Provincial plant-protection services are starting to tender for spray drones that they'll lend to village crews, and I want us to bid. We need an electric spray quadcopter that carries 70 L and folds up for a pickup. Plan on 2,000 a year. Folded, it has to fit in 1.4 m long by 1.1 m wide by 1.1 m high. Open, with the blades out, it must stand on a 4 x 4 m pad. Keep it under 75 kg empty with the battery in. The crew is two people in gloves, so folding and battery swaps need no tools, and one person lifts the battery: 20 kg at most.

The tender fixes 67.5 V nominal, because the chargers are already in the depots, 18.6 kW of continuous drive power, and 745 N from each rotor at full thrust, which the airframe has to take. It must put out 30 L a minute and stay up at least five minutes starting with a full tank. The pilot needs to see how many litres are left. The tank has to come out for rinsing before a machine changes district, and its outlet takes G3/4 fittings, which the depots stock. It'll live in pesticide, mud and sun, and get hosed down every evening.

These tenders go to the cheapest bid that meets the sheet, and ceilings are around $18,000, so parts and labour should come in under $9,000. You know us: a machining and assembly shop. The volume will pay for some tooling, but there's no money for press tools, and everything goes together by hand.

## Design

I start with the weight in the air. If I hold the machine to 68 kg, it takes off at 138 kg, so each rotor hovers at 138 x 9.81 / 4 = 338 N and can pull up to 745 N in gusts and hard stops. That 745 N sizes the arms, hinges and frame.

**Four big rotors in a small box**

Hover power falls as the rotor grows. I take 1,575 mm rotors and estimate 22 N m each at hover. At about 1,620 rpm that is 3.7 kW at the shaft, inside a quarter of 18.6 kW. With 1.2 m rotors it would be 3.7 x 1,575 / 1,200 = 4.9 kW, over the limit. At 1.8 m the arms would have to grow about 200 mm to keep the discs apart, and the folded machine would reach 1.6 m. With 880 mm arms the front and rear discs clear each other by about 160 mm.

Arms that fold straight down would need hinges about a metre up, on top of the tank. So they fold sideways along the body, and front and rear arms must pass each other. I put the front fold pins at 487 mm and the rear ones at 633 mm, and tilt both hinge planes 8.5°. Open, the rotor stations come level within about 8 mm, at 560 and 552 mm. Folded, the front arms slope down aft, under the rear ones.

The motors drive directly, with no gearbox to seal or service. Torque rises with thrust, so 745 N asks for 22 x 745 / 338 = 48 N m. At 0.208 N m an ampere the motor gives 22 N m at 106 A and 50 N m at 240 A for ten seconds. The shaft runs in two 6004 bearings and is retained from below against the thrust. The folding blades swing on one M8 bolt each.

**656 N m at a hinge**

Full thrust bends the arm with 745 x 0.88 = 656 N m at the fold. The arm is a bought carbon tube, octagonal, 52 mm across flats with a 2.5 mm wall. Just beyond its inner liner it sees 561 N m, about 120 MPa. A round tube would be as strong, but the flats set each motor's cant without a jig.

The arm root is 62 mm tall at its knuckle and turns on a 10 mm pin in two bushes. If the pin took all the bending over the 46 mm between bush centres, each bush would carry 14 kN, or 89 MPa. In use it shares that with a half-round saddle 45 to 70 mm out. A gate closes the saddle into a ring, a hand lever draws it tight, and a sprung catch holds the lever. A threaded collar would need fewer pieces, but dirt gets into its thread and nobody can see whether it is tight.

Corners and roots are forged 6061-T6, milled where they fit. Die-casting would be cheaper, but I don't want a brittle alloy under the arm's full bending. One forging die serves all four roots; only the milled octagonal seat and its screw holes differ, canted 5° in front and 8° at the rear. The side rails are 25 x 65 x 2 mm box, and the cross beams a 50 mm extrusion with screw ports.

Since the arms are swept, thrust also twists each corner on its rail: 745 N x 0.54 m = 400 N m. Six M8 bolts at 16 kN and a friction of 0.15 hold about 490 N m. Two 11 mm dowels, 94 mm apart, back them up. One sits in a round seat and one in a slot that points at the first, so hole spacing can scatter.

**A tank that is weighed but can't leave**

Litres left could come from a float, but a float lies whenever the aircraft tilts. I weigh the tank instead: it rests on four 100 kg load cells and is bolted to nothing. Four 6 mm ball lock pins pass through eyes under its shoulders with 2.5 mm of lift, so they carry nothing until the tank jumps. Thrown up at 2 g, 77 kg pulls 1,510 N, 380 N a pin.

The tank is rotationally moulded HDPE with a 3.5 mm wall, and holds 73 L. A blow mould would cost too much for 2,000 a year. The outlet, eyes and filler ring are HDPE too, so they weld on and no screw pierces the wall.

Flat-fan nozzles at about 1 L a minute would mean thirty of them to unclog. I use two spinning discs under the rear motors, 15 L a minute each. Bringing 0.25 kg/s to the rim of a 78 mm disc at 12,000 rpm takes 0.48 N m, about 600 W of the motor's 650 W. Each disc has its own 20 L a minute magnetic-drive pump, with no shaft seal to leak.

**Power, leads and hoses**

Four motors at 4.65 kW draw 276 A from 67.5 V before losses, and 4 x 80 = 320 A with them; at full thrust the controllers take 4 x 210 = 840 A. Pack and plug are rated at 400 A, and 900 A for ten seconds. The pack slides down two tapered guides, its floating socket finds the aircraft's plug, and it latches by itself. A short interlock blade keeps it dead in the hand.

The arms' supply leads and hoses run inside rails, beams and tubes. In each arm they lie in an open coil, which the fold draws out. The 12 mm hoses cross behind the tank to keep their bends near three diameters. Each arm's lead parts at a 20 mm plug that passes the 23.6 mm bushes, so an arm changes without soldering.

The nose and tail covers are moulded ASA, for the sun. Motor bases and controller cases are die-cast, since they carry heat, and so are the bells, with the fan vanes that cool the windings. Without press tools, the trays and the radar bracket are laser cut, and one tray blank serves nose and tail.

**Building it**

Rails, beams and corners bolt up first, then the skids, so that the frame stands on its own feet. Next come battery guides, load cells and electronics. Each arm is built on the bench with its motor and controller, then pinned in and plugged. Covers, tank, blades and battery follow. To take the tank out, the crew pulls four pins, three plugs and two hose nuts.

**Against the brief**

- 70 L: met, 73 L to the brim.
- Under 75 kg empty: to be weighed; the budget is 68 kg.
- Folded size: met, about 1.24 x 0.93 x 0.92 m against 1.4 x 1.1 x 1.1 m.
- 4 x 4 m pad: met, 3.57 x 3.31 m.
- Folding and battery swap without tools, in gloves: met by layout; the gloves are to be tested.
- Battery under 20 kg: met on an estimate of 17 kg, to be weighed.
- 67.5 V: met, 18 cells at 3.75 V. 18.6 kW continuous: not met; the motors are rated at 4 x 4.65 kW, but these rotors bring them to their continuous 22 N m at 3.7 kW each, 14.8 kW in all. Power rises with torque to the power 1.5, so before release I need motors that hold 22 x (4.65 / 3.7)^(2/3) = 26 N m continuously, and controllers that hold 26 / 0.208 = 125 A, to be tested at 18.6 kW; they'll weigh and cost more.
- 745 N a rotor: not shown. 48 N m against 50 for ten seconds is too close on an estimate, so the stronger motors and controllers must raise that peak too; thrust to be tested. The corner's bolts hold the twist, 490 N m against 400; should they slip, the dowels take 4.3 kN each, about 130 of 6061-T6's 276 MPa. The tube's layup must be shown to carry its 120 MPa, and the peak round the 41 x 19 mm slot for the controller's plug. The fold pin can't take the bending alone: the saddle's share must be worked out from fits and stiffness, the pin thickened if that's too little, and both tested.
- 30 L a minute: pumps rated at 40; to be tested through the hoses.
- Five minutes with a full tank: 67.5 V x 38 Ah = 2.57 kWh, 8.3 minutes at 18.6 kW down to empty, or 6.6 at the 346 A that losses and spraying make of it; to be tested.
- Litres left: the flight board must correct the weight for tilt and acceleration and send it to the handset; to be tested.
- Tank out for rinsing: met, with a spanner for the hose nuts.
- G3/4 outlet: met, tapped 26.4 x 1.814 mm.
- Pesticide, mud, sun and hosing: to be tested.
- $9,000: not costed; parts must be quoted and labour timed before we bid. The shared root die, the single tray blank, bought tubes and the rotationally moulded tank serve it.

The trade-offs are mine. A full-load hover sits right at the present motors' continuous torque. Spraying empties the tank in 2.3 minutes, but the brief wants five from a full one, so this stays open until the stronger motors are in. The disc motors have under a tenth in hand before air drag and friction, so they must be stronger too. No sensor tells the pilot that an arm is locked; the crew has to look. A loose arm can fold in flight, and the ring also shuts without its arm, so before release each latch needs two sealed switches, one closed by the arm in its saddle and one by the catch hooked on the gate. The flight board must keep the rotors still until all eight have closed. None of these changes is in the model yet: it still has the present motors and controllers, and no latch switches. The front arms must fold first, and the rear whip antennas bend past their blades. As on any quadcopter, a lost rotor means a lost aircraft.

design.py (build123d, millimetres) builds the pieces and their assembly, and ends with product, the parts list, where each made piece names the folder of its shop programs. Its other words: bodies: what moves as one, the first standing still; joins: how the copies of a body hold; joints: a tree, each at 0 in the pose drawn; stops: copies that meet at the end of a range; springs: their two ends; cables: drawn only; order: each copy with the way it comes from, and how far; show: about six seconds of the product at work; bends: pressed aside as the other moves; limbs: a latch, tab or flap that bends as part of its piece; yearly: how many are made in a year; spec: the ratings, loads, sizes and flows of such a product; drives: what moves each axis; tools: tool points with their payload; balances: it walks, flies, swims or balances. Part 1 of 6:

FILE: design.py
"""Folding 70 L spray quadcopter. The nose points to -y, the aircraft's left side to +x."""
from functools import cache
from math import asin, atan2, cos, degrees, hypot, radians, sin, tan

from build123d import *


FRONT, REAR, LEFT, RIGHT = -1, 1, 1, -1
ENDS, SIDES = (FRONT, REAR), (LEFT, RIGHT)
DRAFT = 1  # on moulded and cast walls
WALL, NOSE_WALL = 2.5, 3  # moulded covers

# Frame
FRAME_Z, FRAME_SLOPE = 560, 9
RAIL_W, RAIL_H, RAIL_WALL, RAIL_L = 25, 65, 2, 860
RAIL_OUT = 229
RAIL_IN, RAIL_X = RAIL_OUT - RAIL_W, RAIL_OUT - RAIL_W / 2
BEAM, BEAM_WALL, BEAM_PORT = 50, 4, 17
BEAM_OFFSET, BEAM_RISE = 24.5, 8  # from the fold pins
BEAM_WINDOW_X, TRAY_SCREW_X, TUB_SCREW_X = 120, 70, {FRONT: 106, REAR: 128}
FLANGE_T, BOLT_SEAT, BOLT_SEAT_D, FLANGE_BOLTS = 14, 10, 14, ((32, 49), (32, 14))
SOCKET_BOLTS = (340, 416)
CABLE_WAY, HARNESS_WAYS, GROMMET_D, BEAM_WINDOW = 25, (-185, 296), 32, 25
SLEEVES = {"Leg sleeve": (10, 7, RAIL_H - RAIL_WALL), "Screw sleeve": (8, 5.6, RAIL_W - RAIL_WALL)}  # keep bolts from crushing the rail
COLUMN_D, COLUMN_BORE, DOWEL_D, DOWEL_L, DOWELS = 13, 8.4, 11, 3, (0, 4)  # the corner bolts' sleeves; the two that lie farthest apart end in dowels
DOWEL_SEAT, DOWEL_FLOAT = DOWEL_L + 1, 0.2  # the seats' depth; the second is a slot, with so much room each way
RAIL_WAY = CABLE_WAY + 1  # clear of the cable liner, which is pressed into the corner only

# Folds
PIN_X, PIN_Y, PIN_RISE, PIN_OFFSET, PIN_D = 270, 351, 73, 36, 10
HINGE_TILT = 8.5
SWEEP = {FRONT: 32, REAR: 36}
FOLD = {FRONT: 121.2, REAR: 126}
ROLL = {FRONT: 5, REAR: 8}
ROTOR_ANGLE = {(FRONT, LEFT): -9, (FRONT, RIGHT): -1, (REAR, LEFT): -1, (REAR, RIGHT): -15}
ROOT_R, ROOT_END, TUBE_START = 31, 80, 17
LINER_END, LINER_WALL, LINER_RIB, ROOT_SCREW_X, GLUE_LINE = 127, 2, 6, 33, 0.2  # the liner inside the tube's end
CLEVIS_OUT, CLEVIS_IN, KNUCKLE_H, PIN_L = 42, 32.1, 31, 80
FORGE_STOCK, FORGE_DRAFT, LEAD_IN = 1, 1.5, 0.6
RING_R, RING_FROM, RING_W, TONGUE_W = 46, 48, 22, 10
RING_X = RING_FROM + RING_W / 2
GATE_PIVOT, LEVER_PIVOT, LATCH_PIN_D = (0, -47), (-12, 52), 6
GATE_OPEN, LEVER_OPEN, LUG_R, KNUCKLE_R = 104, 170, 9, 12
SAFETY_PIVOT, SAFETY_SLOPE, SAFETY_W, SAFETY_PIN_D, SAFETY_OPEN = (52, 11), 25, 8, 3, 16

# Arms; X runs outward from the motor's axis
ARM_L, TUBE_D, TUBE_AF, TUBE_WALL, TUBE_END = 880, 54, 52, 2.5, 42
COLLAR_AT, COLLAR_D, COLLAR_L, COLLAR_HEADS = 234, 60, 48, [(y, z) for y in (-7, 7) for z in (-13, 13)]
ROD_ANTENNA_AT = 535
MOUNT_TOP, MOUNT_FROM = 36, -65
MOUNT_SCREWS = [(x, y) for x in (-56, 35) for y in (-36, 36)]
MOTOR_SCREWS = [(x, y) for x in (-21, 21) for y in (-36, 36)]
POD_SCREW, POD_SEAT, POD_R, POD_TOP, POD_NECK = (-42, 31), 43, 97, 55, -148
POD_FLOOR = {FRONT: -58, REAR: -46}
ESC_AT, ESC_L, ESC_W, ESC_Z, ESC_FLOOR = -220, 196, 76, 26, 3.5
ESC_SCREWS = [(x, y) for x in (-88, -44, 56) for y in (-42.5, 42.5)]
SADDLE_SCREWS = [(x, y) for x in (-22, 22) for y in (-42.5, 42.5)]
ESC_BOARD, ESC_BOARD_T, ESC_POSTS = (186, 66), 2, [(x, y) for x in (-88, 88) for y in (-28, 28)]
BOARD_T, BOARD_R, POST_H = 1.6, 3, 4
ESC_INLET, INLET_L, INLET_W, INLET_PINS = -72, 38, 16, {5.5: [(-12, 0), (12, 0)], 2: [(0, -5), (0, 5)]}  # the socket under the board, and its pins by their holes
FET_ROWS, FET_H, PHASE_LAND, PHASE_WAYS = (38.5, 57), 2.4, 83, (-16, 0, 16)  # on the board

# Motors and propellers
STATOR_D, STATOR_H, STATOR_BORE, STATOR_Z = 140, 34, 100, 53
CAN_D, CAN_BORE, CAN_FROM, CAN_TOP, VENT_H, VENTS = 162, 155, 50, 95, 3, 32
SHAFT_D, BEARING_D, BEARING_W, BEARING_Z = 20, 42, 12, (34, 69)  # 6004-2RS
LID_SCREW_R, LID_SCREWS = 73, 8
HUB_Z, HUB_T, HUB_SCREWS = 105, 11, [(x, y) for x in (-10, 10) for y in (-19, 19)]
BLADE_PIVOT, BLADE_T, TIP_R, STRAP_T = 45, 13, 787.5, 8
BLADE_Z = HUB_Z + HUB_T + 1
BLADE_PLAY, WAVE_D, WAVE_BORE, WAVE_T, WAVE_SINK = 0.1, 30, 22, 0.6, 1.8  # under the strap, and the wave washer in its recess
STRAP_Z = BLADE_Z + BLADE_T + 1 + BLADE_PLAY
BLADE_ROWS = [  # radius, leading and trailing edge, their heights, thickness
    (58, 15, -15, 0, 0, 11), (76, 19, -19, 1, -2, 11.5), (110, 28, -34, 6, -12, 11), (150, 35, -54, 9, -25, 10), (190, 38, -66, 10, -31, 9),
    (240, 39, -64, 10, -27, 8), (320, 39, -57, 9, -20, 7), (450, 36, -46, 5, -14, 6), (600, 30, -35, -2, -13, 5), (720, 22, -25, -9, -16, 3), (TIP_R - 1, 10, -21, -15, -19, 2)]

# Atomizers, below the arm's axis
STALK_D, STALK_BORE, STALK_TOP, STALK_FOOT, CAP_FLOOR = 28, 24, -62, -250, -34
STALK_BOLTS, SOCKET_SCREWS = (-84, -234), [(-9, 0), (9, 0)]
HOUSING_D, HOUSING_TOP, HOUSING_JOINT, NECK_D, NECK_FOOT, GUARD_Z = 60, -226, -325, 35, -384, -408
HOUSING_SCREWS = [(x, y) for x in (-17, 17) for y in (-17, 17)]
DISC_D, DISC_Z, FEED_X, VALVE_Z, HOSE_D = 80, -426, 49, -280, 12
DRIVER, DRIVER_AT = (60, 22, 12), (-10, -12)  # in the pod

# Landing gear; the skid's corners lie in its own plane
SKID_D, SKID_WALL, SKID_BEND, SKID_X, SKID_Z, SKID_SPLAY = 30, 2, 60, 243, 27, 4.6
LEG_LEAN = {FRONT: 28.5, REAR: 23}
SKID_CORNERS = [(-526, 133), (-465, 0), (-324, 0), (-221, 101), (308, 101), (411, 0), (608, 0)]
LEG_L = {FRONT: 308, REAR: 592}
SOCKET_SEAT, SOCKET_BOLT, SOCKET_BORE = 45, 30, SKID_D + 0.1
TEE_AT = {FRONT: 138, REAR: 270}
TEE_SCREWS = {FRONT: [(x, y) for x in (26, 62) for y in (-27, 27)], REAR: [(26, -17), (26, 17)]}
BRACE_H, BRACE_W, BRACE_WALL, REAR_BRACE_D = 40, 25, 1.5, 20
BRACE_GAP = {FRONT: 17.5, REAR: 16.5}  # from the leg's axis
FOOT_Y, LAMP_AT = (-394, 483), 69
RADAR_Y, RADAR_TOP, RADAR_D, RADAR_H = -390, 203, 100, 137
RADAR_SCREWS = [(x, y) for x in (-28, 28) for y in (-28, 28)]
SLEEVE_L, SLEEVE_PORTS, BRACKET_T = 100, [(-14, -19), (14, -19)], 2
CLIP_T, CLIP_Y = 26, {FRONT: -120, REAR: 120}
CLIP_SCREWS = {FRONT: ((-7, 23), (7, 23)), REAR: ((-7, -23), (7, -23))}

# Tank and battery
TANK_WALL, TANK_SEAT = 3.5, {FRONT: 631, REAR: 684}
CELL_Y = {FRONT: -120, REAR: 215}
CELL_H, CELL_BOLT, CELL_INSET = 34.5, 20, 5
DIMPLE, DIMPLE_D, PUCK_NOSE = 10, 30, 22  # 4 mm each way for the tank's shrinkage
LOCK_D, LOCK_GRIP, LOCK_TIP, LOCK_Z = 6, 40, 7, 22  # the ball lock pin that holds the tank down at each load cell, and its height over the rail
EYE_AT, EYE_T, EYE_LIFT, EYE_ROOM = 32, 16, 2.5, 5  # the tank's eye behind each load cell, and its play under and beside the pin
NECK_AT, NECK_TILT, NECK_WALL_LEAN = (-167, 95, 817), 12, 2
NECK_PLAN = [(58, 0, 60), (40, 99, 22), (-40, 99, 22), (-58, 0, 60), (-40, -99, 22), (40, -99, 22)]
LID_HINGE, CATCH_HINGE, LID_OPEN, CATCH_OPEN = (76, 4), (-76, 6), 205, 37
SUMP_AT, SUMP_TILT = (-55, 277), 35
UNION_D, UNION_PITCH = 26.4, 1.814  # G3/4
PUMP_X, CHEEK_X, PUMP_AXIS, TEE_D, GASKET_T = 52, 33, 60, 56, 1
METER_AT, METER_TILT = (-106, 371), 11
BATTERY_Y, BATTERY_W, BATTERY_D, BATTERY_Z = -279, 268, 116, (272, 304, 548, 596)
BATTERY_SCREWS = [(x, y) for x in (-127, 127) for y in (-51, 51)]
GROOVE_W, GROOVE_D, GUIDE_PLAY, GUIDE_SCREWS, HANDLE_X = 30, 8, 0.7, (500, 530), 104
DECK_T = 3
CASE_TOP, BATTERY_ROOF = BATTERY_Z[2] - DECK_T, BATTERY_Z[3] - 4

# Electronics bays
TRAY_T, TRAY_POST = 2, 8
POWER_BOARD, POWER_POSTS, POWER_AT = (200, 76), [(x, y) for x in (-94, 94) for y in (-32, 32)], -72
POWER_BOARD_T, BAR_W, BAR_T, BAR_Y, BAR_SPAN = 2.4, 16, 8, 20, (4, 89)
BAR_INLET, BAR_FEET, BAR_ARMS = 12, (23, 84), (32, 46, 60, 74)
POLES = PLUS, MINUS = -1, 1  # the side of the board that each bus bar lies on
POWER_AUX = {(load, side): (side * x - 2.5, -31) for load, x in (("lamp", 72), ("pump", 14)) for side in SIDES}
POWER_PLUGS = {"radar": (-44, -17), "avionics": (30, -17), "ground unit": (46, -17), "flow meter": (60, -17), "battery": (0, 33)}
POWER_CANS = [(-20, -6), (15, -6)]  # the first pins of the two tall capacitors
POWER_CAN = {(end, side): (side * x, 33) for end, x in ((FRONT, 60), (REAR, 46)) for side in SIDES}
AVIONICS, AVIONICS_AT = (210, 84), -50
AVIONICS_SCREWS = [(x, y) for x in (-96, 96) for y in (-46, 46)]
FLIGHT_BOARD, FLIGHT_POSTS = (130, 70), [(x, y) for x in (-60, 60) for y in (-30, 30)]
FLIGHT_PLUGS = {"supply": (-59, 12.5), "rear sensor": (-59, 0), "camera": (59, 7), ("cells", LEFT): (-59, -11), ("cells", RIGHT): (59, -7),
                ("satellite", LEFT): (-45, 17), ("satellite", RIGHT): (19, 17), ("radio", LEFT): (-31, -10), ("radio", RIGHT): (46, -7)}

# Covers
NOSE_Y, WINDOW_Z, WINDOW_W, WINDOW_H, NOSE_SCREW = -563, 453, 212, 40, (126, 470)
NOSE_SEAM = [(-600, 461), (-549, 461), (-531, 488), (-314, 540), (-300, 556), (-258, 563), (-254, 555), (-150, 571)]
HORN_SCREW, HORN_RIB, BAY_X = (-245, 540), -284, 148
TAIL_SEAM, ANTENNA_AT, ANTENNA_Z = 647, (164, 435), (755, 823)
TAIL_SCREW, TAIL_SENSOR = (462, 637), (490, 718)


# ---------------------------------------------------------------- features

ADD, CUT, KEEP = Mode.ADD, Mode.SUBTRACT, Mode.INTERSECT
XY, YZ = Plane.XY, Plane.YZ
XZ = Plane.XZ  # its normal is -y
PITCH = {2.5: 0.45, 3: 0.5, 4: 0.7, 5: 0.8, 6: 1, 8: 1.25, 10: 1.5}
CLEAR = {2.5: 2.9, 3: 3.4, 4: 4.5, 5: 5.5, 6: 6.6, 8: 9}


def slope(angle):
    return tan(radians(angle))


def polar(r, angle):
    return r * cos(radians(angle)), r * sin(radians(angle))


def point(place, *p):
    return (place * Pos(*p)).position


def way(place, *v):
    return point(place, *v) - place.position


def along(at, direction):
    """A place whose z points that way."""
    return Plane(at, z_dir=direction).location


def bends(corners, r=0, closed=True):
    """Lines and arcs through corners (x, y) or (x, y, radius)."""
    spots, count, arcs = [Vector(*c[:2]) for c in corners], len(corners), []
    for k, here in enumerate(spots):
        radius = corners[k][2] if len(corners[k]) > 2 else r
        if not radius or not closed and k in (0, count - 1):
            arcs.append((here, None, here))
            continue
        back, on = (spots[k - 1] - here).normalized(), (spots[(k + 1) % count] - here).normalized()
        half = radians(back.get_angle(on)) / 2
        reach = radius / tan(half)
        arcs.append((here + back * reach, here + (back + on).normalized() * (radius / sin(half) - radius), here + on * reach))
    edges = []
    for k, (start, middle, end) in enumerate(arcs):
        if middle is not None:
            edges.append(Edge.make_three_point_arc(start, middle, end))
        if (closed or k < count - 1) and (arcs[(k + 1) % count][0] - end).length > 1e-4:
            edges.append(Edge.make_line(end, arcs[(k + 1) % count][0]))
    return Wire(edges)


def outline(corners, r=0):
    return Face(bends(corners, r))


def oblong(w, h, r=0, at=(0, 0)):
    return outline([(at[0] + x * w / 2, at[1] + y * h / 2) for x, y in ((1, -1), (1, 1), (-1, 1), (-1, -1))], r)


def disc(d, at=(0, 0)):
    return Pos(*at) * Face(Wire.make_circle(d / 2))


def both_sides(half):
    """An outline from its half at x >= 0."""
    return half + [(-c[0], *c[1:]) for c in half[::-1] if c[0]]


def grown(corners, by):
    """The same corners with every side moved outward."""
    spots = [Vector(*c[:2]) for c in corners]
    turn = 1 if sum(a.cross(b).Z for a, b in zip(spots, spots[1:] + spots[:1])) > 0 else -1
    out = []
    for k, c in enumerate(corners):
        a, b = (spots[k] - spots[k - 1]).normalized(), (spots[(k + 1) % len(spots)] - spots[k]).normalized()
        moved = spots[k] + Vector(a.Y + b.Y, -a.X - b.X) * (turn * by / (1 + a.dot(b)))
        bulge = 1 if a.cross(b).Z * turn > 0 else -1
        out.append((moved.X, moved.Y, *([c[2] + bulge * by] if len(c) > 2 else [])))
    return out


def prism(sketch, start, end, plane=XY, draft=0):
    """The sketch drawn from start to end along the plane's normal; with draft it narrows on the way."""
    face = plane.offset(start) * (outline(sketch) if isinstance(sketch, list) else sketch)
    run = plane.z_dir * (end - start)
    face = face if face.normal_at().dot(run) > 0 else -face
    solid = Solid.extrude(face, run)
    walls = [f for f in solid.faces() if abs(f.normal_at().dot(plane.z_dir)) < 0.5]
    return solid.draft(walls, Plane(face.center(), z_dir=run), draft) if draft else solid


def pad(sketch, start, end, plane=XY, draft=0, mode=ADD):
    add(prism(sketch, start, end, plane, draft), mode=mode)


def pocket(sketch, start, end, plane=XY, draft=0):
    pad(sketch, start, end, plane, draft, CUT)


def both_ways(sketch, half, plane=XY, draft=DRAFT):
    """Drafted to both sides of a parting plane."""
    return prism(sketch, 0, half, plane, draft) + prism(sketch, 0, -half, plane, draft)


def pad_both(sketch, half, plane=XY, draft=DRAFT):
    add(both_ways(sketch, half, plane, draft))


def cone(d, start, end, at=(0, 0), plane=XY, draft=0):
    base = Plane(plane.from_local_coords((*at, start)), z_dir=plane.z_dir * (1 if end > start else -1))
    height = abs(end - start)
    return Solid.make_cone(d / 2, d / 2 - height * slope(draft), height, base) if draft else Solid.make_cylinder(d / 2, height, base)


def boss(d, start, end, spots=((0, 0),), plane=XY, draft=0, mode=ADD):
    add([cone(d, start, end, at, plane, draft) for at in spots], mode=mode)


def bore(d, start, end, spots=((0, 0),), plane=XY, draft=0):
    boss(d, start, end, spots, plane, draft, CUT)


def lead_in(d, mouth, up=1, spots=((0, 0),)):
    """Chamfers the mouth of a bore that opens up (1) or down (-1)."""
    bore(d + 2 * LEAD_IN, mouth, mouth - up * LEAD_IN, spots, draft=45)


def turned(profile, mode=ADD):
    """A profile of (radius, z) revolved about z."""
    revolve(XZ * outline(profile), Axis.Z, mode=mode)


def half_space(plane):
    """All that lies behind the plane."""
    return prism(oblong(4000, 4000), 0, -2000, plane)


def hole(at, direction, d, depth, **more):
    return dict(at=tuple(Vector(at)), along=tuple(Vector(direction).normalized()), d=d, depth=depth, **more)


def tapped(at, direction, m, thread):
    return hole(at, direction, round(m - PITCH[m], 1), thread + 3 * PITCH[m], tap=m, tap_depth=thread)


def drill(holes):
    """Drilled, reamed and tapped holes; depths are to the end of the full diameter."""
    for h in holes:
        r, depth = h.get("ream", h["d"]) / 2, h["depth"]
        mouth = [(h["tap"] / 2, 0), (h["tap"] / 2, h["tap_depth"]), (r, h["tap_depth"])] if "tap" in h else [(r, 0)]
        if "countersink" in h:
            mouth = [(h["countersink"] / 2, 0), (r, h["countersink"] / 2 - r)]
        tool = Solid.revolve(XZ * outline([(0, 0), *mouth, (r, depth), (0, depth + 0.6 * r)]), 360, Axis.Z)
        add(along(h["at"], h["along"]) * tool, mode=CUT)


def facets(centre, profile=(), sides=(), draft=0):
    """Planes of a convex body: a side profile of (y, z), drafted toward +x, and side faces through three points each, mirrored in x."""
    triples = [((0, *a), (0, *b), (1, *a)) for a, b in zip(profile, [*profile[1:], *profile[:1]])]
    triples += [[(side * x, y, z) for x, y, z in t] for t in sides for side in SIDES]
    planes = []
    for k, (a, b, c) in enumerate([Vector(p) for p in t] for t in triples):
        normal = (b - a).cross(c - a).normalized()
        normal *= 1 if normal.dot(a - Vector(centre)) > 0 else -1
        planes.append(Plane(a, z_dir=normal + Vector(slope(draft) * (k < len(profile)), 0, 0)))
    return planes


def trim(planes, inset=0):
    for plane in planes:
        split(bisect_by=plane.offset(-inset), keep=Keep.BOTTOM)


def evened(rows, count):
    """Rows at even steps, on curves through the given ones that never overshoot them."""
    rates = [[(v - u) / (b[0] - a[0]) for u, v in zip(a, b)] for a, b in zip(rows, rows[1:])]
    slopes = [rates[0], *([2 * p * q / (p + q) if p * q > 0 else 0 for p, q in zip(a, b)] for a, b in zip(rates, rates[1:])), rates[-1]]
    out = []
    for i in range(count):
        x = rows[0][0] + (rows[-1][0] - rows[0][0]) * i / (count - 1)
        k = max(j for j in range(len(rows) - 1) if rows[j][0] <= x + 1e-6)
        h = rows[k + 1][0] - rows[k][0]
        t = (x - rows[k][0]) / h
        out.append([(1 + 2 * t) * (1 - t) ** 2 * a + t * (1 - t) ** 2 * h * p + t * t * (3 - 2 * t) * b + t * t * (t - 1) * h * q for a, b, p, q in zip(rows[k], rows[k + 1], slopes[k], slopes[k + 1])])
    return out


def eased(spots, shares):
    """A closed section through 3D corners; each is eased over its share of the two sides that meet there."""
    cuts = [(p + (spots[k - 1] - p) * s[0], p, p + (spots[(k + 1) % len(spots)] - p) * s[1]) for k, (p, s) in enumerate(zip(spots, shares))]
    edges = []
    for k, (a, p, b) in enumerate(cuts):
        if (a - b).length > 1e-6:
            edges.append(Edge.make_bezier(a, p, b))
        if (cuts[(k + 1) % len(cuts)][0] - b).length > 1e-6:
            edges.append(Edge.make_line(b, cuts[(k + 1) % len(cuts)][0]))
    return Wire(edges)


def skin(halves, shares, inset):
    """A loft along y through half sections of 3D corners, each from the middle of the closed side to the open one, less a wall of inset."""
    sections = []
    for k, half in enumerate(halves):
        before, after = halves[max(k - 1, 0)], halves[min(k + 1, len(halves) - 1)]
        spots = []
        for j, p in enumerate(half):
            run = after[j] - before[j]
            sides = [half[j] - half[j - 1] if j else Vector(half[1].X, 0, half[0].Z - half[1].Z), half[j + 1] - half[j] if j + 1 < len(half) else half[j] - half[j - 1]]
            normals = [s.cross(run).normalized() * (1 if half[0].Z > half[-1].Z else -1) for s in sides]
            a, b = (Vector(n.X, 0, n.Z) for n in normals)
            det = a.X * b.Z - a.Z * b.X
            both = (a + b) / 2
            move = Vector(b.Z - a.Z, 0, a.X - b.X) / det if abs(det) > 0.15 else both / both.dot(both)
            spots.append(p - move * inset)
        whole = spots + [Vector(-p.X, p.Y, p.Z) for p in spots[:0:-1]]
        sections.append(eased(whole, shares + [s[::-1] for s in shares[:0:-1]]))
    return Solid.make_loft(sections)


def pebble(planes, r, inset=0):
    """The convex body inside the planes with every edge rounded to r, less a wall of inset."""
    core = Solid.make_box(3000, 3000, 3000, Plane((-1500, -1500, -1500)))
    for plane in planes:
        core = core.split(plane.offset(-r), Keep.BOTTOM)
    return core.offset_3d([], r - inset, kind=Kind.ARC)


def creases(part):
    """The edges where two faces meet at an angle."""
    normals = {}
    for face in part.faces():
        for edge in face.edges():
            normals.setdefault(edge, []).append(face.normal_at(edge @ 0.5))
    return [edge for edge, pair in normals.items() if len(pair) == 2 and pair[0].get_angle(pair[1]) > 3]


def mirrored(part, plane=XZ):
    with BuildPart() as p:
        add(part.mirror(plane))
    return p.part


# ---------------------------------------------------------------- skeleton

RAIL = Pos(0, 0, FRAME_Z) * Rot(FRAME_SLOPE, 0, 0)


def rail_z(y, above=0):
    return FRAME_Z + y * slope(FRAME_SLOPE) + above / cos(radians(FRAME_SLOPE))


def hinge_plane(end):
    """Both arms of one end swing in this plane."""
    return Pos(0, end * PIN_Y, FRAME_Z + end * PIN_RISE) * Rot(-HINGE_TILT, 0, 0)


def beam_at(end):
    """Its -y points away from the aircraft's middle."""
    return hinge_plane(end) * Pos(0, end * BEAM_OFFSET, -end * BEAM_RISE) * Rot(0, 0, 90 + 90 * end)


def hand(end, side):
    """+1 where the fold pin lies to the left of the arm, seen from the root."""
    return -end * side


def spin(end, side):
    """+1 where the rotor turns anticlockwise, seen from above. In this sense its drag and its canted thrust yaw the aircraft the same way."""
    return end * side


def arm_at(end, side):
    """On the arm's axis beside the fold pin, x outward."""
    heading = 90 - side * (90 - end * SWEEP[end])
    return hinge_plane(end) * Pos(side * PIN_X, 0, 0) * Rot(0, 0, heading) * Pos(0, -hand(end, side) * PIN_OFFSET, 0)


def motor_at(end, side):
    return arm_at(end, side) * Pos(ARM_L, 0, 0) * Rot(side * ROLL[end], 0, 0)


def corner_bolts(end):
    """(y, z) of the four bolts into the beam, then of the two through the rail."""
    return [tuple(point(hinge_plane(end), 0, -end * v, z))[1:] for v, z in flange_bolts(end)]


def skid_at(side):
    """The skid's plane: x runs aft, y up the legs."""
    return Pos(side * SKID_X, 0, SKID_Z) * Rot(0, -side * SKID_SPLAY, 0) * YZ.location


def leg_point(end, run):
    """In the skid's plane, so far up the leg from the skid's first or last corner."""
    x, y = SKID_CORNERS[0 if end == FRONT else -1]
    return x - end * run * sin(radians(LEG_LEAN[end])), y + run * cos(radians(LEG_LEAN[end]))


def leg_at(end, side, run):
    """On the leg's axis: z down the leg, x across the aircraft."""
    low, high = (point(skid_at(side), *leg_point(end, r), 0) for r in (0, run))
    return Plane(high, x_dir=way(skid_at(side), 0, 0, 1), z_dir=low - high).location


def tee_at(end, side):
    """Where a brace meets a leg: x inward along the brace, y up the leg."""
    leg = leg_at(end, side, TEE_AT[end])
    inward, up = Vector(-side, 0, 0), way(leg, 0, 0, -1)
    return Plane(leg.position, x_dir=inward, z_dir=inward.cross(up)).location


def brace_at(end):
    return Pos(-tee_at(end, RIGHT).position.X, 0, 0) * tee_at(end, RIGHT)


def brace_length(end):
    return round(2 * (tee_at(end, LEFT).position.X - BRACE_GAP[end]))


def lamp_at(side):
    """On the front leg below its knee: z forward, y up the tube."""
    knee, heel = (point(skid_at(side), *c, 0) for c in SKID_CORNERS[:2])
    up, across = (knee - heel).normalized(), way(skid_at(side), 0, 0, 1)
    return Plane(knee - up * LAMP_AT, x_dir=across, z_dir=across.cross(up)).location


def tray_at(end):
    return beam_at(end) * Pos(0, 0, BEAM / 2)


NECK = Pos(*NECK_AT) * Rot(0, -NECK_TILT, 0)
SUMP = Pos(0, *SUMP_AT) * Rot(180 - SUMP_TILT, 0, 0)  # z points out of the tank
METER = Pos(0, *METER_AT) * Rot(90 + METER_TILT, 0, 0)
BATTERY = Pos(0, BATTERY_Y, 0)


# ---------------------------------------------------------------- frame

def on_rail(y, z):
    p = point(RAIL.inverse(), 0, y, z)
    return p.Y, p.Z


def clip_screws(end):
    return [(CLIP_Y[end] + y, rail_z(CLIP_Y[end]) + z) for y, z in CLIP_SCREWS[end]]


def cell_seat_at(end, side):
    return Pos(side * RAIL_X, CELL_Y[end], rail_z(CELL_Y[end], RAIL_H / 2)) * Rot(FRAME_SLOPE, 0, 0)


def rail_screws():
    """(y, z) and hole for the clips, the battery guide and the nose cover."""
    return [(s, CLEAR[5]) for end in ENDS for s in clip_screws(end)] + [(s, CLEAR[4]) for s in (*((BATTERY_Y, z) for z in GUIDE_SCREWS), HORN_SCREW)]


def rail_holes(side):
    wide, narrow = (outer + 0.2 for outer, _, _ in SLEEVES.values())
    across = [(on_rail(*s), d) for s, d in rail_screws()]
    across += [(on_rail(beam_at(end).position.Y, beam_at(end).position.Z), RAIL_WAY) for end in ENDS]
    holes = [hole((RAIL_W / 2, *at), (-1, 0, 0), d, RAIL_W + 1) for at, d in across]
    holes += [hole((side * RAIL_W / 2, *on_rail(*b)), (-side, 0, 0), COLUMN_D - 0.2, RAIL_W + 2, ream=COLUMN_D) for end in ENDS for b in corner_bolts(end)]
    holes += [hole((side * RAIL_W / 2, *on_rail(*s)), (-side, 0, 0), narrow, 4) for s, _ in rail_screws()]
    holes += [hole((0, end * u, RAIL_H / 2), (0, 0, -1), d, depth) for end in ENDS for u in SOCKET_BOLTS for d, depth in ((CLEAR[6], RAIL_H + 1), (wide, 4))]
    seats = [on_rail(y, rail_z(y, RAIL_H / 2))[0] for y in CELL_Y.values()]
    holes += [hole((0, u + k * CELL_BOLT, RAIL_H / 2), (0, 0, -1), 3.3, 4) for u in seats for k in (-1, 1)]
    holes += [hole((x, u + LOCK_ANGLE_AT + y, RAIL_H / 2), (0, 0, -1), 3.3, 4) for u in seats for x, y in LOCK_SCREWS]
    return holes + [hole((-side * RAIL_W / 2, u, 0), (side, 0, 0), GROMMET_D, 4) for u in HARNESS_WAYS]


def make_rail(side):
    with BuildPart() as p:
        pad(oblong(RAIL_W, RAIL_H), -RAIL_L / 2, RAIL_L / 2, XZ)
        pocket(oblong(RAIL_W - 2 * RAIL_WALL, RAIL_H - 2 * RAIL_WALL), -RAIL_L / 2, RAIL_L / 2, XZ)
        drill(rail_holes(side))
    return p.part


def beam_section():
    inner, web = BEAM / 2 - BEAM_WALL, BEAM_PORT - 7
    quarter = [(inner, web, 1), (web, web, 5), (web, inner, 1)]
    void = [(*tuple(Vector(x, y).rotate(Axis.Z, a))[:2], r) for a in (0, 90, 180, 270) for x, y, r in quarter]
    ports = [disc(6.8, (x, y)) for x in (-BEAM_PORT, BEAM_PORT) for y in (-BEAM_PORT, BEAM_PORT)]
    return Face(oblong(BEAM, BEAM, 5).outer_wire(), [f.outer_wire() for f in (outline(void), *ports)])


def beam_holes():
    holes = [tapped((s * RAIL_IN, y, z), (-s, 0, 0), 8, 30) for s in SIDES for y in (-BEAM_PORT, BEAM_PORT) for z in (-BEAM_PORT, BEAM_PORT)]
    holes += [hole((s * BEAM_WINDOW_X, -BEAM / 2, 0), (0, 1, 0), BEAM_WINDOW, BEAM + 1) for s in SIDES]
    holes += [tapped((s * TRAY_SCREW_X, y, BEAM / 2), (0, 0, -1), 4, 6) for s in SIDES for y in (-6, 6)] + [tapped((*at, BEAM / 2), (0, 0, -1), 4, 6) for at in SOCKET_FEET]
    return holes + [hole((s * TUB_SCREW_X[end], 0, -BEAM / 2 - 0.5), way(beam_at(end).inverse(), 0, 0, 1), 3.3, 6) for s in SIDES for end in ENDS]


def make_beam():
    with BuildPart() as p:
        pad(beam_section(), -RAIL_IN, RAIL_IN, YZ)
        drill(beam_holes())
    return p.part


def make_sleeve(name):
    outer, inner, length = SLEEVES[name]
    with BuildPart() as p:
        boss(outer, 0, length)
        bore(inner, 0, length)
    return p.part


def column_profile(dowel):
    """From the rail's outer face; it is pressed into both walls."""
    r, pilot = COLUMN_D / 2 + 0.02, DOWEL_D / 2 - 0.015
    tip = [(pilot - 0.3, DOWEL_L), (pilot, DOWEL_L - 0.3), (pilot, 0)] if dowel else []
    return [*tip, (r, 0), (r, 0.4 - RAIL_W), (r - 0.4, -RAIL_W)]


def make_column(dowel):
    profile = column_profile(dowel)
    with BuildPart() as p:
        turned([(COLUMN_BORE / 2, profile[0][1]), *profile, (COLUMN_BORE / 2, -RAIL_W)])
    return p.part


FORK_W, FORK_FLOOR, SADDLE_R, SADDLE_FROM, CLEVIS_BACK = TONGUE_W + 0.4, 36, ROOT_R + 0.1, 6, -49


def rail_face(end, v, t):
    """In the corner's plan: v along the rail from the fold pin toward the middle, t out from the rail's face."""
    c, s = polar(1, SWEEP[end])
    t += RAIL_OUT - PIN_X
    return t * c - v * s, PIN_OFFSET + t * s + v * c


def rail_plane(end, t=0):
    """Its x is v, its y is the corner's z."""
    return Plane((*rail_face(end, 0, t), 0), x_dir=(*polar(1, SWEEP[end] + 90), 0), z_dir=(*polar(1, SWEEP[end]), 0))


def flange_bolts(end):
    """On the rail's face, in the order of corner_bolts."""
    ports = [(k * BEAM_PORT - BEAM_OFFSET, BEAM_RISE + j * BEAM_PORT) for k in (-1, 1) for j in (-1, 1)]
    return [(v, -end * z) for v, z in (*ports, *FLANGE_BOLTS)]


def dowel_slot(end):
    """On the rail's face. It points at the round seat, so its flanks take the twist and leave the dowels' distance free."""
    (u, w), (v, z) = (flange_bolts(end)[k] for k in DOWELS)
    return Pos(v, z) * Rot(0, 0, degrees(atan2(z - w, v - u))) * oblong(DOWEL_D + 2 * DOWEL_FLOAT, DOWEL_D, DOWEL_D / 2)


def clevis_gap():
    return oblong(120, 2 * CLEVIS_IN, 10.5, (CLEVIS_BACK + 60, 0))


def corner_hollow(end):
    """The clevis gap and the saddle as forged; both open toward +y."""
    half, rise, floor = SADDLE_R - 0.5, slope(1.2), FLANGE_T + FORGE_STOCK
    with BuildPart() as p:
        pad([(y, up * (half + y * rise)) for y, up in ((-60, -1), (110, -1), (110, 1), (-60, 1))], -120, 120, YZ)
        pad([rail_face(end, 90, floor), rail_face(end, CLEVIS_BACK + 8, floor), rail_face(end, CLEVIS_BACK + 8, 36), (30, 0), (120, 0), (120, 110)], -50, 50, mode=KEEP)
        add(cone(2 * half, SADDLE_FROM + 2, 120, plane=YZ) & prism([(SADDLE_FROM + 2, 0), (SADDLE_FROM + 4, -40), (RING_FROM + RING_W + 0.4, -40), (RING_FROM + RING_W + 1.6, 0)], -50, 50))
    return p.part


@cache
def corner_forging(end):
    """Clevis, saddle and rail flange, with the fold pin at +y."""
    rise, back, sole = 80 * slope(FORGE_DRAFT), -39, -FORGE_STOCK
    with BuildPart() as p:
        pad([rail_face(end, 44, sole), rail_face(end, -60, sole), (22, back), (23, 0), (RING_FROM - 4, 0), (RING_FROM - 5, 6), (18, 26, 20), (14, PIN_OFFSET + 15, 14), rail_face(end, 44, FLANGE_T + 2)], -CLEVIS_OUT, CLEVIS_OUT)
        pad([(0, CLEVIS_OUT), (-80, CLEVIS_OUT - rise), (-80, rise - CLEVIS_OUT), (0, -CLEVIS_OUT), (80, rise - CLEVIS_OUT), (80, CLEVIS_OUT - rise)], -120, 120, YZ, mode=KEEP)
        neck = [(20, 0), (20, ROOT_R + 6), (RING_FROM + 1.2, ROOT_R + 6, 3.5), (RING_FROM + 1.2, ROOT_R + 10), (RING_FROM + 3, ROOT_R + 10), (RING_FROM + 3, 0)]
        add(Solid.revolve(outline(neck), 360, Axis.X).split(XZ, Keep.TOP))
        ear = [(rail_face(end, v, 0)[0], -end * z) for v, z in ((-12, 20), (-12, 38), (14, 60), (60, 60), (60, 20))]
        add(prism(ear, 0, -70, XZ, FORGE_DRAFT) & prism(oblong(200, 140, at=(-56, 0)), sole, BOLT_SEAT + FORGE_STOCK, rail_plane(end)))
        (gy, gz), (ly, lz), lug = GATE_PIVOT, LEVER_PIVOT, LUG_R
        ring = (disc(2 * RING_R) & oblong(100, 140, at=(-50, 0))) + outline([(0, 30), (0, lz + lug + 0.5), (ly - lug, lz + lug, lug), (ly - lug - 0.5, 30)]) + disc(2 * lug, (gy, gz))
        blank = prism(ring.face(), RING_FROM, RING_FROM + RING_W, YZ) & both_ways(oblong(RING_W, 140, at=(RING_X, 0)), 60, XZ, FORGE_DRAFT)
        band = outline([(0, 37), (-15, 36.6, 20), (-37, 15, 28), (-37, -15, 28), (-15, -36.6, 20), (0, -37)])
        add(blank - (both_ways(oblong(FORK_W - 2.4, 140, at=(RING_X, 0)), 60, XZ, -FORGE_DRAFT) - prism(band, RING_FROM, RING_FROM + RING_W, YZ)))
        add(corner_hollow(end), mode=CUT)
    return p.part


def corner_holes(end):
    face, bolts = rail_plane(end), flange_bolts(end)
    through = [(at, CLEAR[8]) for at in bolts] + [((-BEAM_OFFSET, -end * BEAM_RISE), CABLE_WAY)]
    holes = [hole(face.from_local_coords(bolts[DOWELS[0]]), face.z_dir, DOWEL_D - 0.2, DOWEL_SEAT, ream=DOWEL_D)]
    holes += [hole(face.from_local_coords(at), face.z_dir, d, (BOLT_SEAT if d < CABLE_WAY else FLANGE_T) + 0.3) for at, d in through]
    holes += [hole((0, PIN_OFFSET, PIN_L / 2), (0, 0, -1), 9.8, PIN_L + 2, ream=PIN_D, countersink=PIN_D + 1)]
    return holes + [hole((RING_FROM + RING_W, *at), (-1, 0, 0), 5.8, RING_W + 2, ream=LATCH_PIN_D - 0.03, countersink=LATCH_PIN_D + 1.2) for at in (GATE_PIVOT, LEVER_PIVOT)]


@cache
def make_corner(end, side):
    if hand(end, side) < 0:
        return mirrored(make_corner(end, -side))
    with BuildPart() as p:
        add(corner_forging(end))
        add(half_space(rail_plane(end)), mode=CUT)
        pocket(dowel_slot(end), 0, DOWEL_SEAT, rail_plane(end))
        pocket(clevis_gap(), FLANGE_T, 100, rail_plane(end))
        bore(BOLT_SEAT_D, BOLT_SEAT, 100, flange_bolts(end), rail_plane(end))
        bore(2 * SADDLE_R, SADDLE_FROM, 100, plane=YZ)
        for up in (-1, 1):
            pocket(oblong(FORK_W, 60, at=(RING_X, -20)), up * FORK_FLOOR, up * 70)
            bore(18, up * PIN_L / 2, up * 45, [(0, PIN_OFFSET)])
        drill(corner_holes(end))
    return p.part


BUSH_D = 12


ROOT_SEAT, ROOT_WAY, BARREL_R = 44.5, 48, ROOT_R - 0.5  # the saddle's seat and the cable way

@cache
def root_forging():
    """A barrel, and a gusset as tall as the knuckle, which takes the arm's bending to the pin."""
    high, r, seat = KNUCKLE_H + FORGE_STOCK, BARREL_R, ROOT_R + FORGE_STOCK
    with BuildPart() as p:
        pad_both(outline([(0, 21), (42, 18), (42, ROOT_R - 1), (3, PIN_OFFSET + 6), (0, PIN_OFFSET + 6)]), high, draft=3)
        pad([(-1, -35), (13, -35), (43, -10), (43, 10), (13, 35), (-1, 35)], 0, -50, XZ, mode=KEEP)
        pad_both(disc(2 * KNUCKLE_R + 2, (0, PIN_OFFSET)), high, draft=3)
        barrel = Solid.revolve(outline([(-12, 0), (-12, r), (ROOT_SEAT + 0.5, r), (ROOT_SEAT + 3.5, seat), (ROOT_END + 3, seat), (ROOT_END + 3, 0)]), 360, Axis.X)
        for up in (-1, 1):
            barrel = barrel.split(Plane((3, 0, 0), z_dir=(1, 0.45, up * slope(3))), Keep.TOP).split(Plane((ROOT_END + 3, 0, 0), z_dir=(1, 0, up * slope(3))), Keep.BOTTOM)
        add(barrel)
    return p.part


def octagon(af, turn=22.5):
    return [polar(af / 2 / cos(radians(22.5)), turn + 45 * k) for k in range(8)]


def tube_seat(roll, wider=0):
    """Its flats set the motor's cant."""
    return outline(octagon(TUBE_AF + 2 * (GLUE_LINE + wider), 22.5 + roll), 10.5 + wider)


SCREW_SINK = 0.6  # so that the head's rim is flush with the barrel


def root_holes(roll):
    mouth = BUSH_D + 2 * LEAD_IN
    holes = [hole((0, PIN_OFFSET, -KNUCKLE_H), (0, 0, 1), 11.8, 2, countersink=mouth), hole((0, PIN_OFFSET, KNUCKLE_H), (0, 0, -1), 11.8, 2 * KNUCKLE_H + 3, ream=BUSH_D - 0.02, countersink=mouth)]
    return holes + [hole((ROOT_SCREW_X, *polar(up * BARREL_R, 90 + roll)), (0, *polar(-up, 90 + roll)), CLEAR[5], 6, countersink=11.2 + 2 * SCREW_SINK) for up in (-1, 1)]


def make_root(end, side):
    roll = side * ROLL[end]
    with BuildPart() as p:
        add(root_forging())
        for up in (-1, 1):
            pocket(oblong(60, 70, at=(0, 40)), up * KNUCKLE_H, up * 40)
        pocket((disc(80) - disc(2 * ROOT_R)).face(), ROOT_SEAT, ROOT_END, YZ)
        bore(80, ROOT_END, ROOT_END + 5, plane=YZ)
        pocket(tube_seat(roll), TUBE_START, ROOT_END, YZ)
        pocket(tube_seat(roll, LEAD_IN), ROOT_END, ROOT_END - LEAD_IN, YZ, 45)
        bore(ROOT_WAY, -12, TUBE_START, plane=YZ)
        drill(root_holes(roll))
    return p.part


LINER_AF = TUBE_AF - 2 * (TUBE_WALL + GLUE_LINE)
LINER_HOLES = [tapped((ROOT_SCREW_X, 0, up * LINER_AF / 2), (0, 0, -up), 5, LINER_RIB + 2) for up in (-1, 1)]


def liner_section():
    """Bonded inside the tube, so that the root can't crush it; two ribs take the screws."""
    (x, y), (u, v), rib = *octagon(LINER_AF - 2 * LINER_WALL)[:2], LINER_AF / 2 - LINER_RIB
    half = [(5, rib, 1), (u - 1, v, 1), (u + 1, v - 1, 1), (x, y, 4)]
    return Face(bends(octagon(LINER_AF), 12), [bends(both_sides(half + [(a, -b, r) for a, b, r in half[::-1]]))])


def make_tube_liner():
    with BuildPart() as p:
        pad(liner_section(), TUBE_START, LINER_END, YZ)
        drill(LINER_HOLES)
    return p.part


def latch_body(rim, tongue, width=TONGUE_W):
    """Forged across the arm: a rim as wide as the ring, and a tongue for the corner's fork."""
    with BuildPart() as p:
        pad_both(rim, RING_W / 2, draft=FORGE_DRAFT)
        pad_both(tongue, width / 2, draft=FORGE_DRAFT)
    return p.part


TOOTH_X, TOOTH_FOOT, TOOTH_TOP, TOOTH_LEAN, GATE_SQUEEZE = 14, 44, 58, 5, 0.4  # the tooth overhangs: the hook draws the gate in by so many degrees as it passes
PAD_SEAT, PAD_T, PAD_ANGLE = ROOT_R + 3.3, 4, 40  # a rubber pad in the gate preloads the latch


def sector(r, angle):
    return (disc(2 * r) & outline([(0, 0), polar(3 * r, -angle), polar(3 * r, angle)])).face()


def on_tooth(z, out=0, *radius):
    return TOOTH_X + out + (z - LEVER_PIVOT[1]) * slope(TOOTH_LEAN), z, *radius


def on_safety(a, b, *radius):
    """From the safety catch's pin: a along the lever's tip, b across it."""
    return *tuple(point(Pos(*SAFETY_PIVOT) * Rot(0, 0, -SAFETY_SLOPE), a, b, 0))[:2], *radius


@cache
def gate_forging():
    """Closes the saddle round the arm; the tooth on top takes the lever's hook, the nib at its side the safety catch."""
    with BuildSketch() as rim:
        Circle(RING_R - 1)
        add(outline([(1, 36), (1, TOOTH_TOP + FORGE_STOCK, 2), on_tooth(TOOTH_TOP + FORGE_STOCK, FORGE_STOCK, 4), on_tooth(36, FORGE_STOCK)]))
        add(outline([(43, 4), (51, -6, 1), (51, -8.6, 0.5), (42, -7)]))
        Circle(ROOT_R + 0.5, mode=CUT)
        add(sector(PAD_SEAT, PAD_ANGLE + 2), mode=CUT)
        add(outline([(1, 70), (1, -36), (11, -36, 5), (11, -70), (70, -70), (70, 70)]), mode=KEEP)
    y, z = GATE_PIVOT
    heel = polar(17.5, 244)
    return latch_body(rim.face(), outline([(y + heel[0], z + heel[1], 2), (y + 8, z - 8, 10), (22, -37), (14, -35), (y + 8, z + 8), (y - 8, z + 8, 8)]))


def tooth_cut():
    return outline([on_tooth(TOOTH_FOOT - 1, 0, 3.2), on_tooth(TOOTH_FOOT - 1, 10, 3.2), on_tooth(TOOTH_TOP + 8, 10, 3.2), (-6, TOOTH_TOP + 8, 3.2), (-6, TOOTH_TOP, 3.2), on_tooth(TOOTH_TOP, 0, 3)])


HOOK_TOP = TOOTH_TOP + 1.5


@cache
def lever_forging():
    """Arches over the gate; its hook draws the ring shut and settles behind the tooth's overhang."""
    y, z = LEVER_PIVOT
    top, stock = HOOK_TOP, -FORGE_STOCK
    tip = [on_safety(*c) for c in ((-2, -5.5, 3), (5, -5.5, 2), (7, 1, 2), (22, 1, 1), (22, 8, 2), (2, 8.5, 6))]
    rim = [(6, top + stock, 1), on_tooth(top + stock, stock, 2), on_tooth(47.5, stock, 1), (38, 33, 30), *tip, (48, 44, 40), (22, top + 10.5, 25), (6, top + 10.5, 1)]
    return latch_body(outline(rim), outline([(y - 8, z - 8, 8), (y + 8, z - 8, 6), (y + 10, top + 0.2), (8, top + 0.2), (8, top + 10.3), (y - 8, top + 10.3, 13)]), TONGUE_W - 1)


def hook_cut():
    return outline([on_tooth(38, 0.05), on_tooth(HOOK_TOP, 0.05), (0, HOOK_TOP), (0, 38)], 3.2)


SAFETY_SLOT = Plane((*SAFETY_PIVOT, 0), x_dir=(*polar(1, -SAFETY_SLOPE), 0), z_dir=(*polar(-1, 90 - SAFETY_SLOPE), 0))  # z leaves the lever's underside
SLOT_FLOOR, SPRING_AT, SPRING_SEATS, SPRING_D, SPRING_WIRE = 5, 13.5, (4, -7), 5, 0.5


def safety_slot():
    return oblong(22, SAFETY_W + 0.4, 3.2, (-1.5, 0))


def spring_hole(face, seat):
    return hole((*on_safety(SPRING_AT, face), 0), SAFETY_SLOT.z_dir * (face - seat), SPRING_D + 0.3, abs(seat - face))


def pivot_hole(at):
    return [hole((*at, TONGUE_W / 2), (0, 0, -1), 5.8, TONGUE_W + 2, ream=LATCH_PIN_D + 0.03)]


LEVER_HOLES = [*pivot_hole(LEVER_PIVOT), spring_hole(1, SPRING_SEATS[0]), hole((*SAFETY_PIVOT, RING_W / 2), (0, 0, -1), 2.8, RING_W + 2, ream=SAFETY_PIN_D - 0.03)]


def make_gate():
    with BuildPart() as p:
        add(gate_forging())
        pocket(tooth_cut(), -RING_W, RING_W)
        drill(pivot_hole(GATE_PIVOT))
    return p.part


def make_lever():
    with BuildPart() as p:
        add(lever_forging())
        pocket(hook_cut(), -RING_W, RING_W)
        pocket(safety_slot(), -SLOT_FLOOR, 10, SAFETY_SLOT)
        drill(LEVER_HOLES)
    return p.part


SAFETY_HOLES = [spring_hole(-4.5, SPRING_SEATS[1])]


@cache
def safety_moulding():
    """Hooks under the gate's nib, and its heel stops on the slot's floor; a finger under its tail frees the lever."""
    hook = [(51.6, -5), (51.6, -9.2), (48, -8.55, 0.3), (48, -9.6, 0.5), (53, -13.5, 2), (56, -12, 2)]
    tail = [on_safety(*c) for c in ((9.5, -10.5, 2), (19, -10.5, 2), (19, -4.5, 0.5), (5.5, -4.5, 1), (4.3, 3.6, 3), (-6, SLOT_FLOOR, 0.5), (-6, 0, 3))]
    with BuildPart() as p:
        pad_both(outline(hook + tail), SAFETY_W / 2, draft=0.55)
        for d, at in ((SAFETY_PIN_D + 0.15, SAFETY_PIVOT), (3.2, on_safety(2.2, -5.3)), (3.6, on_safety(6.6, -8.6))):  # the pin's hole, and two that keep the walls even
            add(both_ways(disc(d, at), SAFETY_W / 2, draft=-0.55), mode=CUT)
    return p.part


def make_safety_catch():
    with BuildPart() as p:
        add(safety_moulding())
        drill(SAFETY_HOLES)
    return p.part


def make_safety_spring():
    return make_ring(SPRING_D - 2 * SPRING_WIRE, SPRING_D, SPRING_SEATS[0] - SPRING_SEATS[1])


CLIP_FOOT, CLIP_TOE, CLIP_GRIP = 4, 29.5, 1.2


def clip_centre(end):
    """The folded arm's axis at the clip, from the middle of the rail's outer face."""
    run = (CLIP_Y[end] - end * PIN_Y) / cos(radians(HINGE_TILT))
    p = point(hinge_plane(end), PIN_X + PIN_OFFSET + abs(run) * slope(90 + SWEEP[end] - FOLD[end]), run, 0)
    return p.X - RAIL_OUT, p.Z - rail_z(CLIP_Y[end])


@cache
def clip_moulding(end):
    """A ribbed C on a strut; its lips pinch the arm's rubber collar."""
    cx, cy = clip_centre(end)
    up, r, half = end, COLLAR_D / 2 + 0.6, CLIP_T / 2

    def around(radius, angle):
        x, y = polar(radius, up * angle)
        return cx + x, cy + y

    strut = [(0, -up * 17), around(r + 2, -98), around(r + 2, 102), (*around(r + 15, 110), 4), (cx - 50, cy + up * 28, 30), (cx - 52, cy - up * 24, 20), (0, up * 22)]
    with BuildSketch() as bays:
        add(outline(grown(strut, -3.2)))
        add(disc(2 * r + 9, (cx, cy)), mode=CUT)
        add([Pos(cx, cy) * Rot(0, 0, up * a) * oblong(60, 2.4, at=(30, 0)) for a in (138, 168, 198)], mode=CUT)
        add([Pos(cx * k, cy * k) * Rot(0, 0, -up * 40) * oblong(90, 2.4) for k in (0.2, 0.42)], mode=CUT)
    with BuildPart() as p:
        pad(outline(strut), 0, half, draft=DRAFT)
        pad([(0, -up * CLIP_TOE), (CLIP_FOOT, -up * CLIP_TOE), (CLIP_FOOT, 0), (0, 0)], 0, half, draft=DRAFT)
        boss(2 * r + 9, 0, half, [(cx, cy)], draft=DRAFT)
        pocket(oblong(40, 200, at=(cx + 34, cy)), 0, half, draft=-DRAFT)
        for bay in bays.faces():
            if bay.area > 40:
                pocket(Face(bay.outer_wire().offset_2d(-1.2).offset_2d(1.2)), half, 1.5, draft=0.6)
        bore(2 * r, 0, half + 1, [(cx, cy)], draft=-HINGE_TILT)
        pocket(oblong(20, COLLAR_D - 2 * CLIP_GRIP, at=(cx + 10, cy)), 0, half + 1, draft=-HINGE_TILT)
        mirror(about=XY)
    return p.part


def clip_holes(end):
    return [hole((0, z, y), (1, 0, 0), CLEAR[5], 11) for y, z in CLIP_SCREWS[end]]


def make_clip(end):
    with BuildPart() as p:
        add(clip_moulding(end))
        drill(clip_holes(end))
    return p.part


def cell_at(end, side):
    """The load cell stands level on its seat."""
    return cell_seat_at(end, side) * Pos(-side * CELL_INSET, 0, CELL_DECK) * Rot(-FRAME_SLOPE, 0, 0)


CELL_DECK, CELL_SEAT_L, CELL_FOOT, CELL_TOWER, TOWER_WALL = 33, 30, 3, 14, 4


def cell_seat_section():
    """An extruded wedge that levels the load cell on the sloping rail. The lock pin's balls open in its hollow."""
    deck, inner = [(y, CELL_DECK - y * slope(FRAME_SLOPE)) for y in (CELL_TOWER, -CELL_TOWER)], CELL_TOWER - TOWER_WALL
    face = outline([(-27, 0), (27, 0), (27, CELL_FOOT), (CELL_TOWER, CELL_FOOT), *deck, (-CELL_TOWER, CELL_FOOT), (-27, CELL_FOOT)], 0.8)
    return Face(face.outer_wire(), [bends([(-inner, TOWER_WALL), (inner, TOWER_WALL), (inner, LOCK_Z + 4.5, 1), (-inner, CELL_DECK - 5.5)], 2)])


def cell_seat_holes():
    down = way(Rot(-FRAME_SLOPE, 0, 0), 0, 0, -1)
    holes = [hole((0, k * CELL_BOLT, CELL_FOOT), (0, 0, -1), 4.5, 5) for k in (-1, 1)] + [tapped((s * CELL_INSET, 0, CELL_DECK), down, 6, 9) for s in SIDES]
    return holes + [hole((0, CELL_TOWER, LOCK_Z), (0, -1, 0), LOCK_D + 0.1, TOWER_WALL + 1, countersink=LOCK_D + 1.5)]


def make_cell_seat():
    with BuildPart() as p:
        pad(cell_seat_section(), -CELL_SEAT_L / 2, CELL_SEAT_L / 2, YZ)
        drill(cell_seat_holes())
    return p.part


LOCK_ANGLE_W, LOCK_ANGLE_H, LOCK_ANGLE_T, LOCK_SCREWS = 25, 30, 4, [(s * 6, 15) for s in SIDES]
LOCK_ANGLE_AT = CELL_TOWER - TOWER_WALL + LOCK_GRIP - 0.5 - LOCK_ANGLE_T  # leaves the pin 0.5 of end play
LOCK_ANGLE_HOLES = [hole((*at, LOCK_ANGLE_T), (0, 0, -1), 4.5, LOCK_ANGLE_T + 1) for at in LOCK_SCREWS]
LOCK_ANGLE_HOLES += [hole((0, LOCK_ANGLE_T, LOCK_Z), (0, -1, 0), LOCK_D + 0.4, LOCK_ANGLE_T + 1, countersink=LOCK_D + 1.5)]


def lock_angle_at(end, side):
    return cell_seat_at(end, side) * Pos(0, LOCK_ANGLE_AT, 0)


def lock_pin_at(end, side):
    """Where its handle stops on the angle; z points aft, along the rail."""
    return lock_angle_at(end, side) * along((0, LOCK_ANGLE_T, LOCK_Z), (0, 1, 0))


def make_lock_angle():
    """With the load cell's seat it makes a fork for the tank's eye."""
    w, h, t = LOCK_ANGLE_W, LOCK_ANGLE_H, LOCK_ANGLE_T
    with BuildPart() as p:
        pad([(0, 0), (w, 0), (w, t), (t, t), (t, h), (0, h)], -RAIL_W / 2, RAIL_W / 2, YZ)
        drill(LOCK_ANGLE_HOLES)
    return p.part


GUIDE_DEPTH, GUIDE_FOOT, GUIDE_TOP, GUIDE_BOSS = RAIL_IN - BATTERY_W / 2 - 3.5, 410, CASE_TOP + 0.8, 432
TONGUE_TIP = RAIL_IN - BATTERY_W / 2 + GROOVE_D - GUIDE_PLAY
LATCH_W, LATCH_T, LATCH_REACH, LATCH_RAMP, LATCH_OPEN = 26, 3, 8, 16, 7.5  # the hook laps the battery's roof by 4 mm
LATCH_HOOK = BATTERY_ROOF + 0.3


def guide_wells():
    """Core the screws' bosses from the battery's side."""
    return [prism(oblong(6.4, 6.4, 2, (0, z)), 16, GUIDE_DEPTH + 1, draft=-0.55) for z in GUIDE_SCREWS]


def guide_cells():
    """Pockets of the waffle, open toward the rail; under the arm they lie three by three round a boss."""
    cells = [oblong(12.2, 11.7, 1 if x or z else 4, (x, GUIDE_BOSS + z)) for x in (-14.2, 0, 14.2) for z in (-13.7, 0, 13.7)]
    cells += [oblong(19, 19.5, 1.5, (x, z)) for x in (-10.7, 10.7) for z in (463.5, 485.2)]
    cells += [oblong(14.8, 21.8, 1.5, (x, z)) for x in (-12.8, 12.8) for z in (508, 532)]
    return cells + [oblong(6.4, 19.6, 1.5, (0, 515)), oblong(6.4, 8, 1.5, (0, 538.9))]


def latch_room():
    """Behind the latch's leaf, which thins toward its tip."""
    back = GUIDE_DEPTH - LATCH_T
    return prism([(CASE_TOP - 0.5, 0), (CASE_TOP + 100, 0), (CASE_TOP + 100, back + 100 * slope(0.6)), (CASE_TOP - 0.5, back)], -LATCH_W / 2 - 2, LATCH_W / 2 + 2, YZ)


def make_battery_guide(latch):
    """z runs from the rail toward the battery. The tongue's tapered top finds the groove and carries the pack; a finger on the latch's ramp frees it."""
    w, top = GROOVE_W / 2 - GUIDE_PLAY, CASE_TOP
    tongue = both_sides([(w - 6, top, 2), (w, top - 24), (w, GUIDE_FOOT + 4), (w - 3, GUIDE_FOOT + 4), (w - 3, top - 24), (w - 8.4, top - 3, 1)])
    with BuildPart() as p:
        pad(oblong(45, GUIDE_TOP - GUIDE_FOOT, 3, (0, (GUIDE_TOP + GUIDE_FOOT) / 2)), 0, GUIDE_DEPTH, draft=0.6)
        pad(tongue, GUIDE_DEPTH - 1, TONGUE_TIP, draft=0.6)
        trim([Plane((0, top, TONGUE_TIP - 2), z_dir=(0, 1, 3))])
        for cell in guide_cells():
            pocket(cell, 0, GUIDE_DEPTH - 2.5, draft=0.55)
        add(guide_wells(), mode=CUT)
        bore(3.4, 0, 16, [(0, z) for z in GUIDE_SCREWS], draft=0.55)
        if latch:
            tip, end = GUIDE_DEPTH + LATCH_REACH, LATCH_HOOK + 1 + LATCH_RAMP
            add(prism(both_sides([(LATCH_W / 2, top - 2), (LATCH_W / 2, end, 3)]), GUIDE_DEPTH - LATCH_T, GUIDE_DEPTH) - latch_room())
            ribs = [prism(oblong(2.4, end - LATCH_HOOK, at=(x, (end + LATCH_HOOK) / 2)), GUIDE_DEPTH, tip, draft=0.6) for x in (-9, -3, 3, 9)]
            add([rib.split(Plane((0, end, GUIDE_DEPTH), z_dir=(0, LATCH_REACH, LATCH_RAMP)), Keep.BOTTOM) for rib in ribs])
    return p.part


def tray_plan():
    return outline(both_sides([(82, 22, 4), (82, -26, 4), (106, -30, 4), (106, -112, 8)]))


def tray_holes():
    """(diameter, place): to the beam, for the power board's stand-offs, the avionics, the battery plug, and two windows."""
    holes = [(CLEAR[4], (s * TRAY_SCREW_X, y)) for s in SIDES for y in (-6, 6)]
    holes += [(4.2, at) for at in power_posts()] + [(CLEAR[4], (x, y)) for x, y in DAMPERS]
    return holes + [(CLEAR[4], at) for at in SOCKET_FEET] + [(44, (s * 34, -68)) for s in SIDES]


DAMPERS = [(x, y) for x in (-76, 76) for y in (-34, -80)]
SOCKET_FEET = [(s * 40, 6) for s in SIDES]


def make_tray():  # one blank for nose and tail
    with BuildPart() as p:
        pad(tray_plan(), 0, TRAY_T)
        for d, at in tray_holes():
            bore(d, 0, TRAY_T, [at])
    return p.part


# ---------------------------------------------------------------- landing gear

def skid_path():
    return [leg_point(FRONT, LEG_L[FRONT]), *SKID_CORNERS, leg_point(REAR, LEG_L[REAR])]


def skid_holes():
    spots = [leg_point(end, LEG_L[end] - SOCKET_BOLT) for end in ENDS]
    return [hole((*at, SKID_D / 2), (0, 0, -1), CLEAR[5], SKID_D + 1) for at in spots + [(y, 0) for y in FOOT_Y]]


def make_skid():
    path = bends(skid_path(), SKID_BEND, closed=False)
    ring = Face(Wire.make_circle(SKID_D / 2), [Wire.make_circle(SKID_D / 2 - SKID_WALL)])
    with BuildPart() as p:
        sweep(Plane(path @ 0, x_dir=(0, 0, 1), z_dir=path % 0) * ring, path)
        drill(skid_holes())
    return p.part


SOCKET_FLANGE_T, SOCKET_FROM, SOCKET_TO = 7, SOCKET_BOLTS[0] - 12, SOCKET_BOLTS[1] + 12
SOCKET_PLAN = [(RAIL_OUT - 2, SOCKET_FROM), (RAIL_OUT - 2, SOCKET_TO), (RAIL_IN + 2, SOCKET_TO), (178, 395), (178, 352), (RAIL_IN + 2, SOCKET_FROM)]


def socket_face(end, t=0):
    """The rail's underside, seen from the left leg's socket; its normal points down."""
    place = leg_at(end, LEFT, LEG_L[end]).inverse() * RAIL
    return Plane(point(place, 0, 0, -RAIL_H / 2 - t), z_dir=way(place, 0, 0, -1))
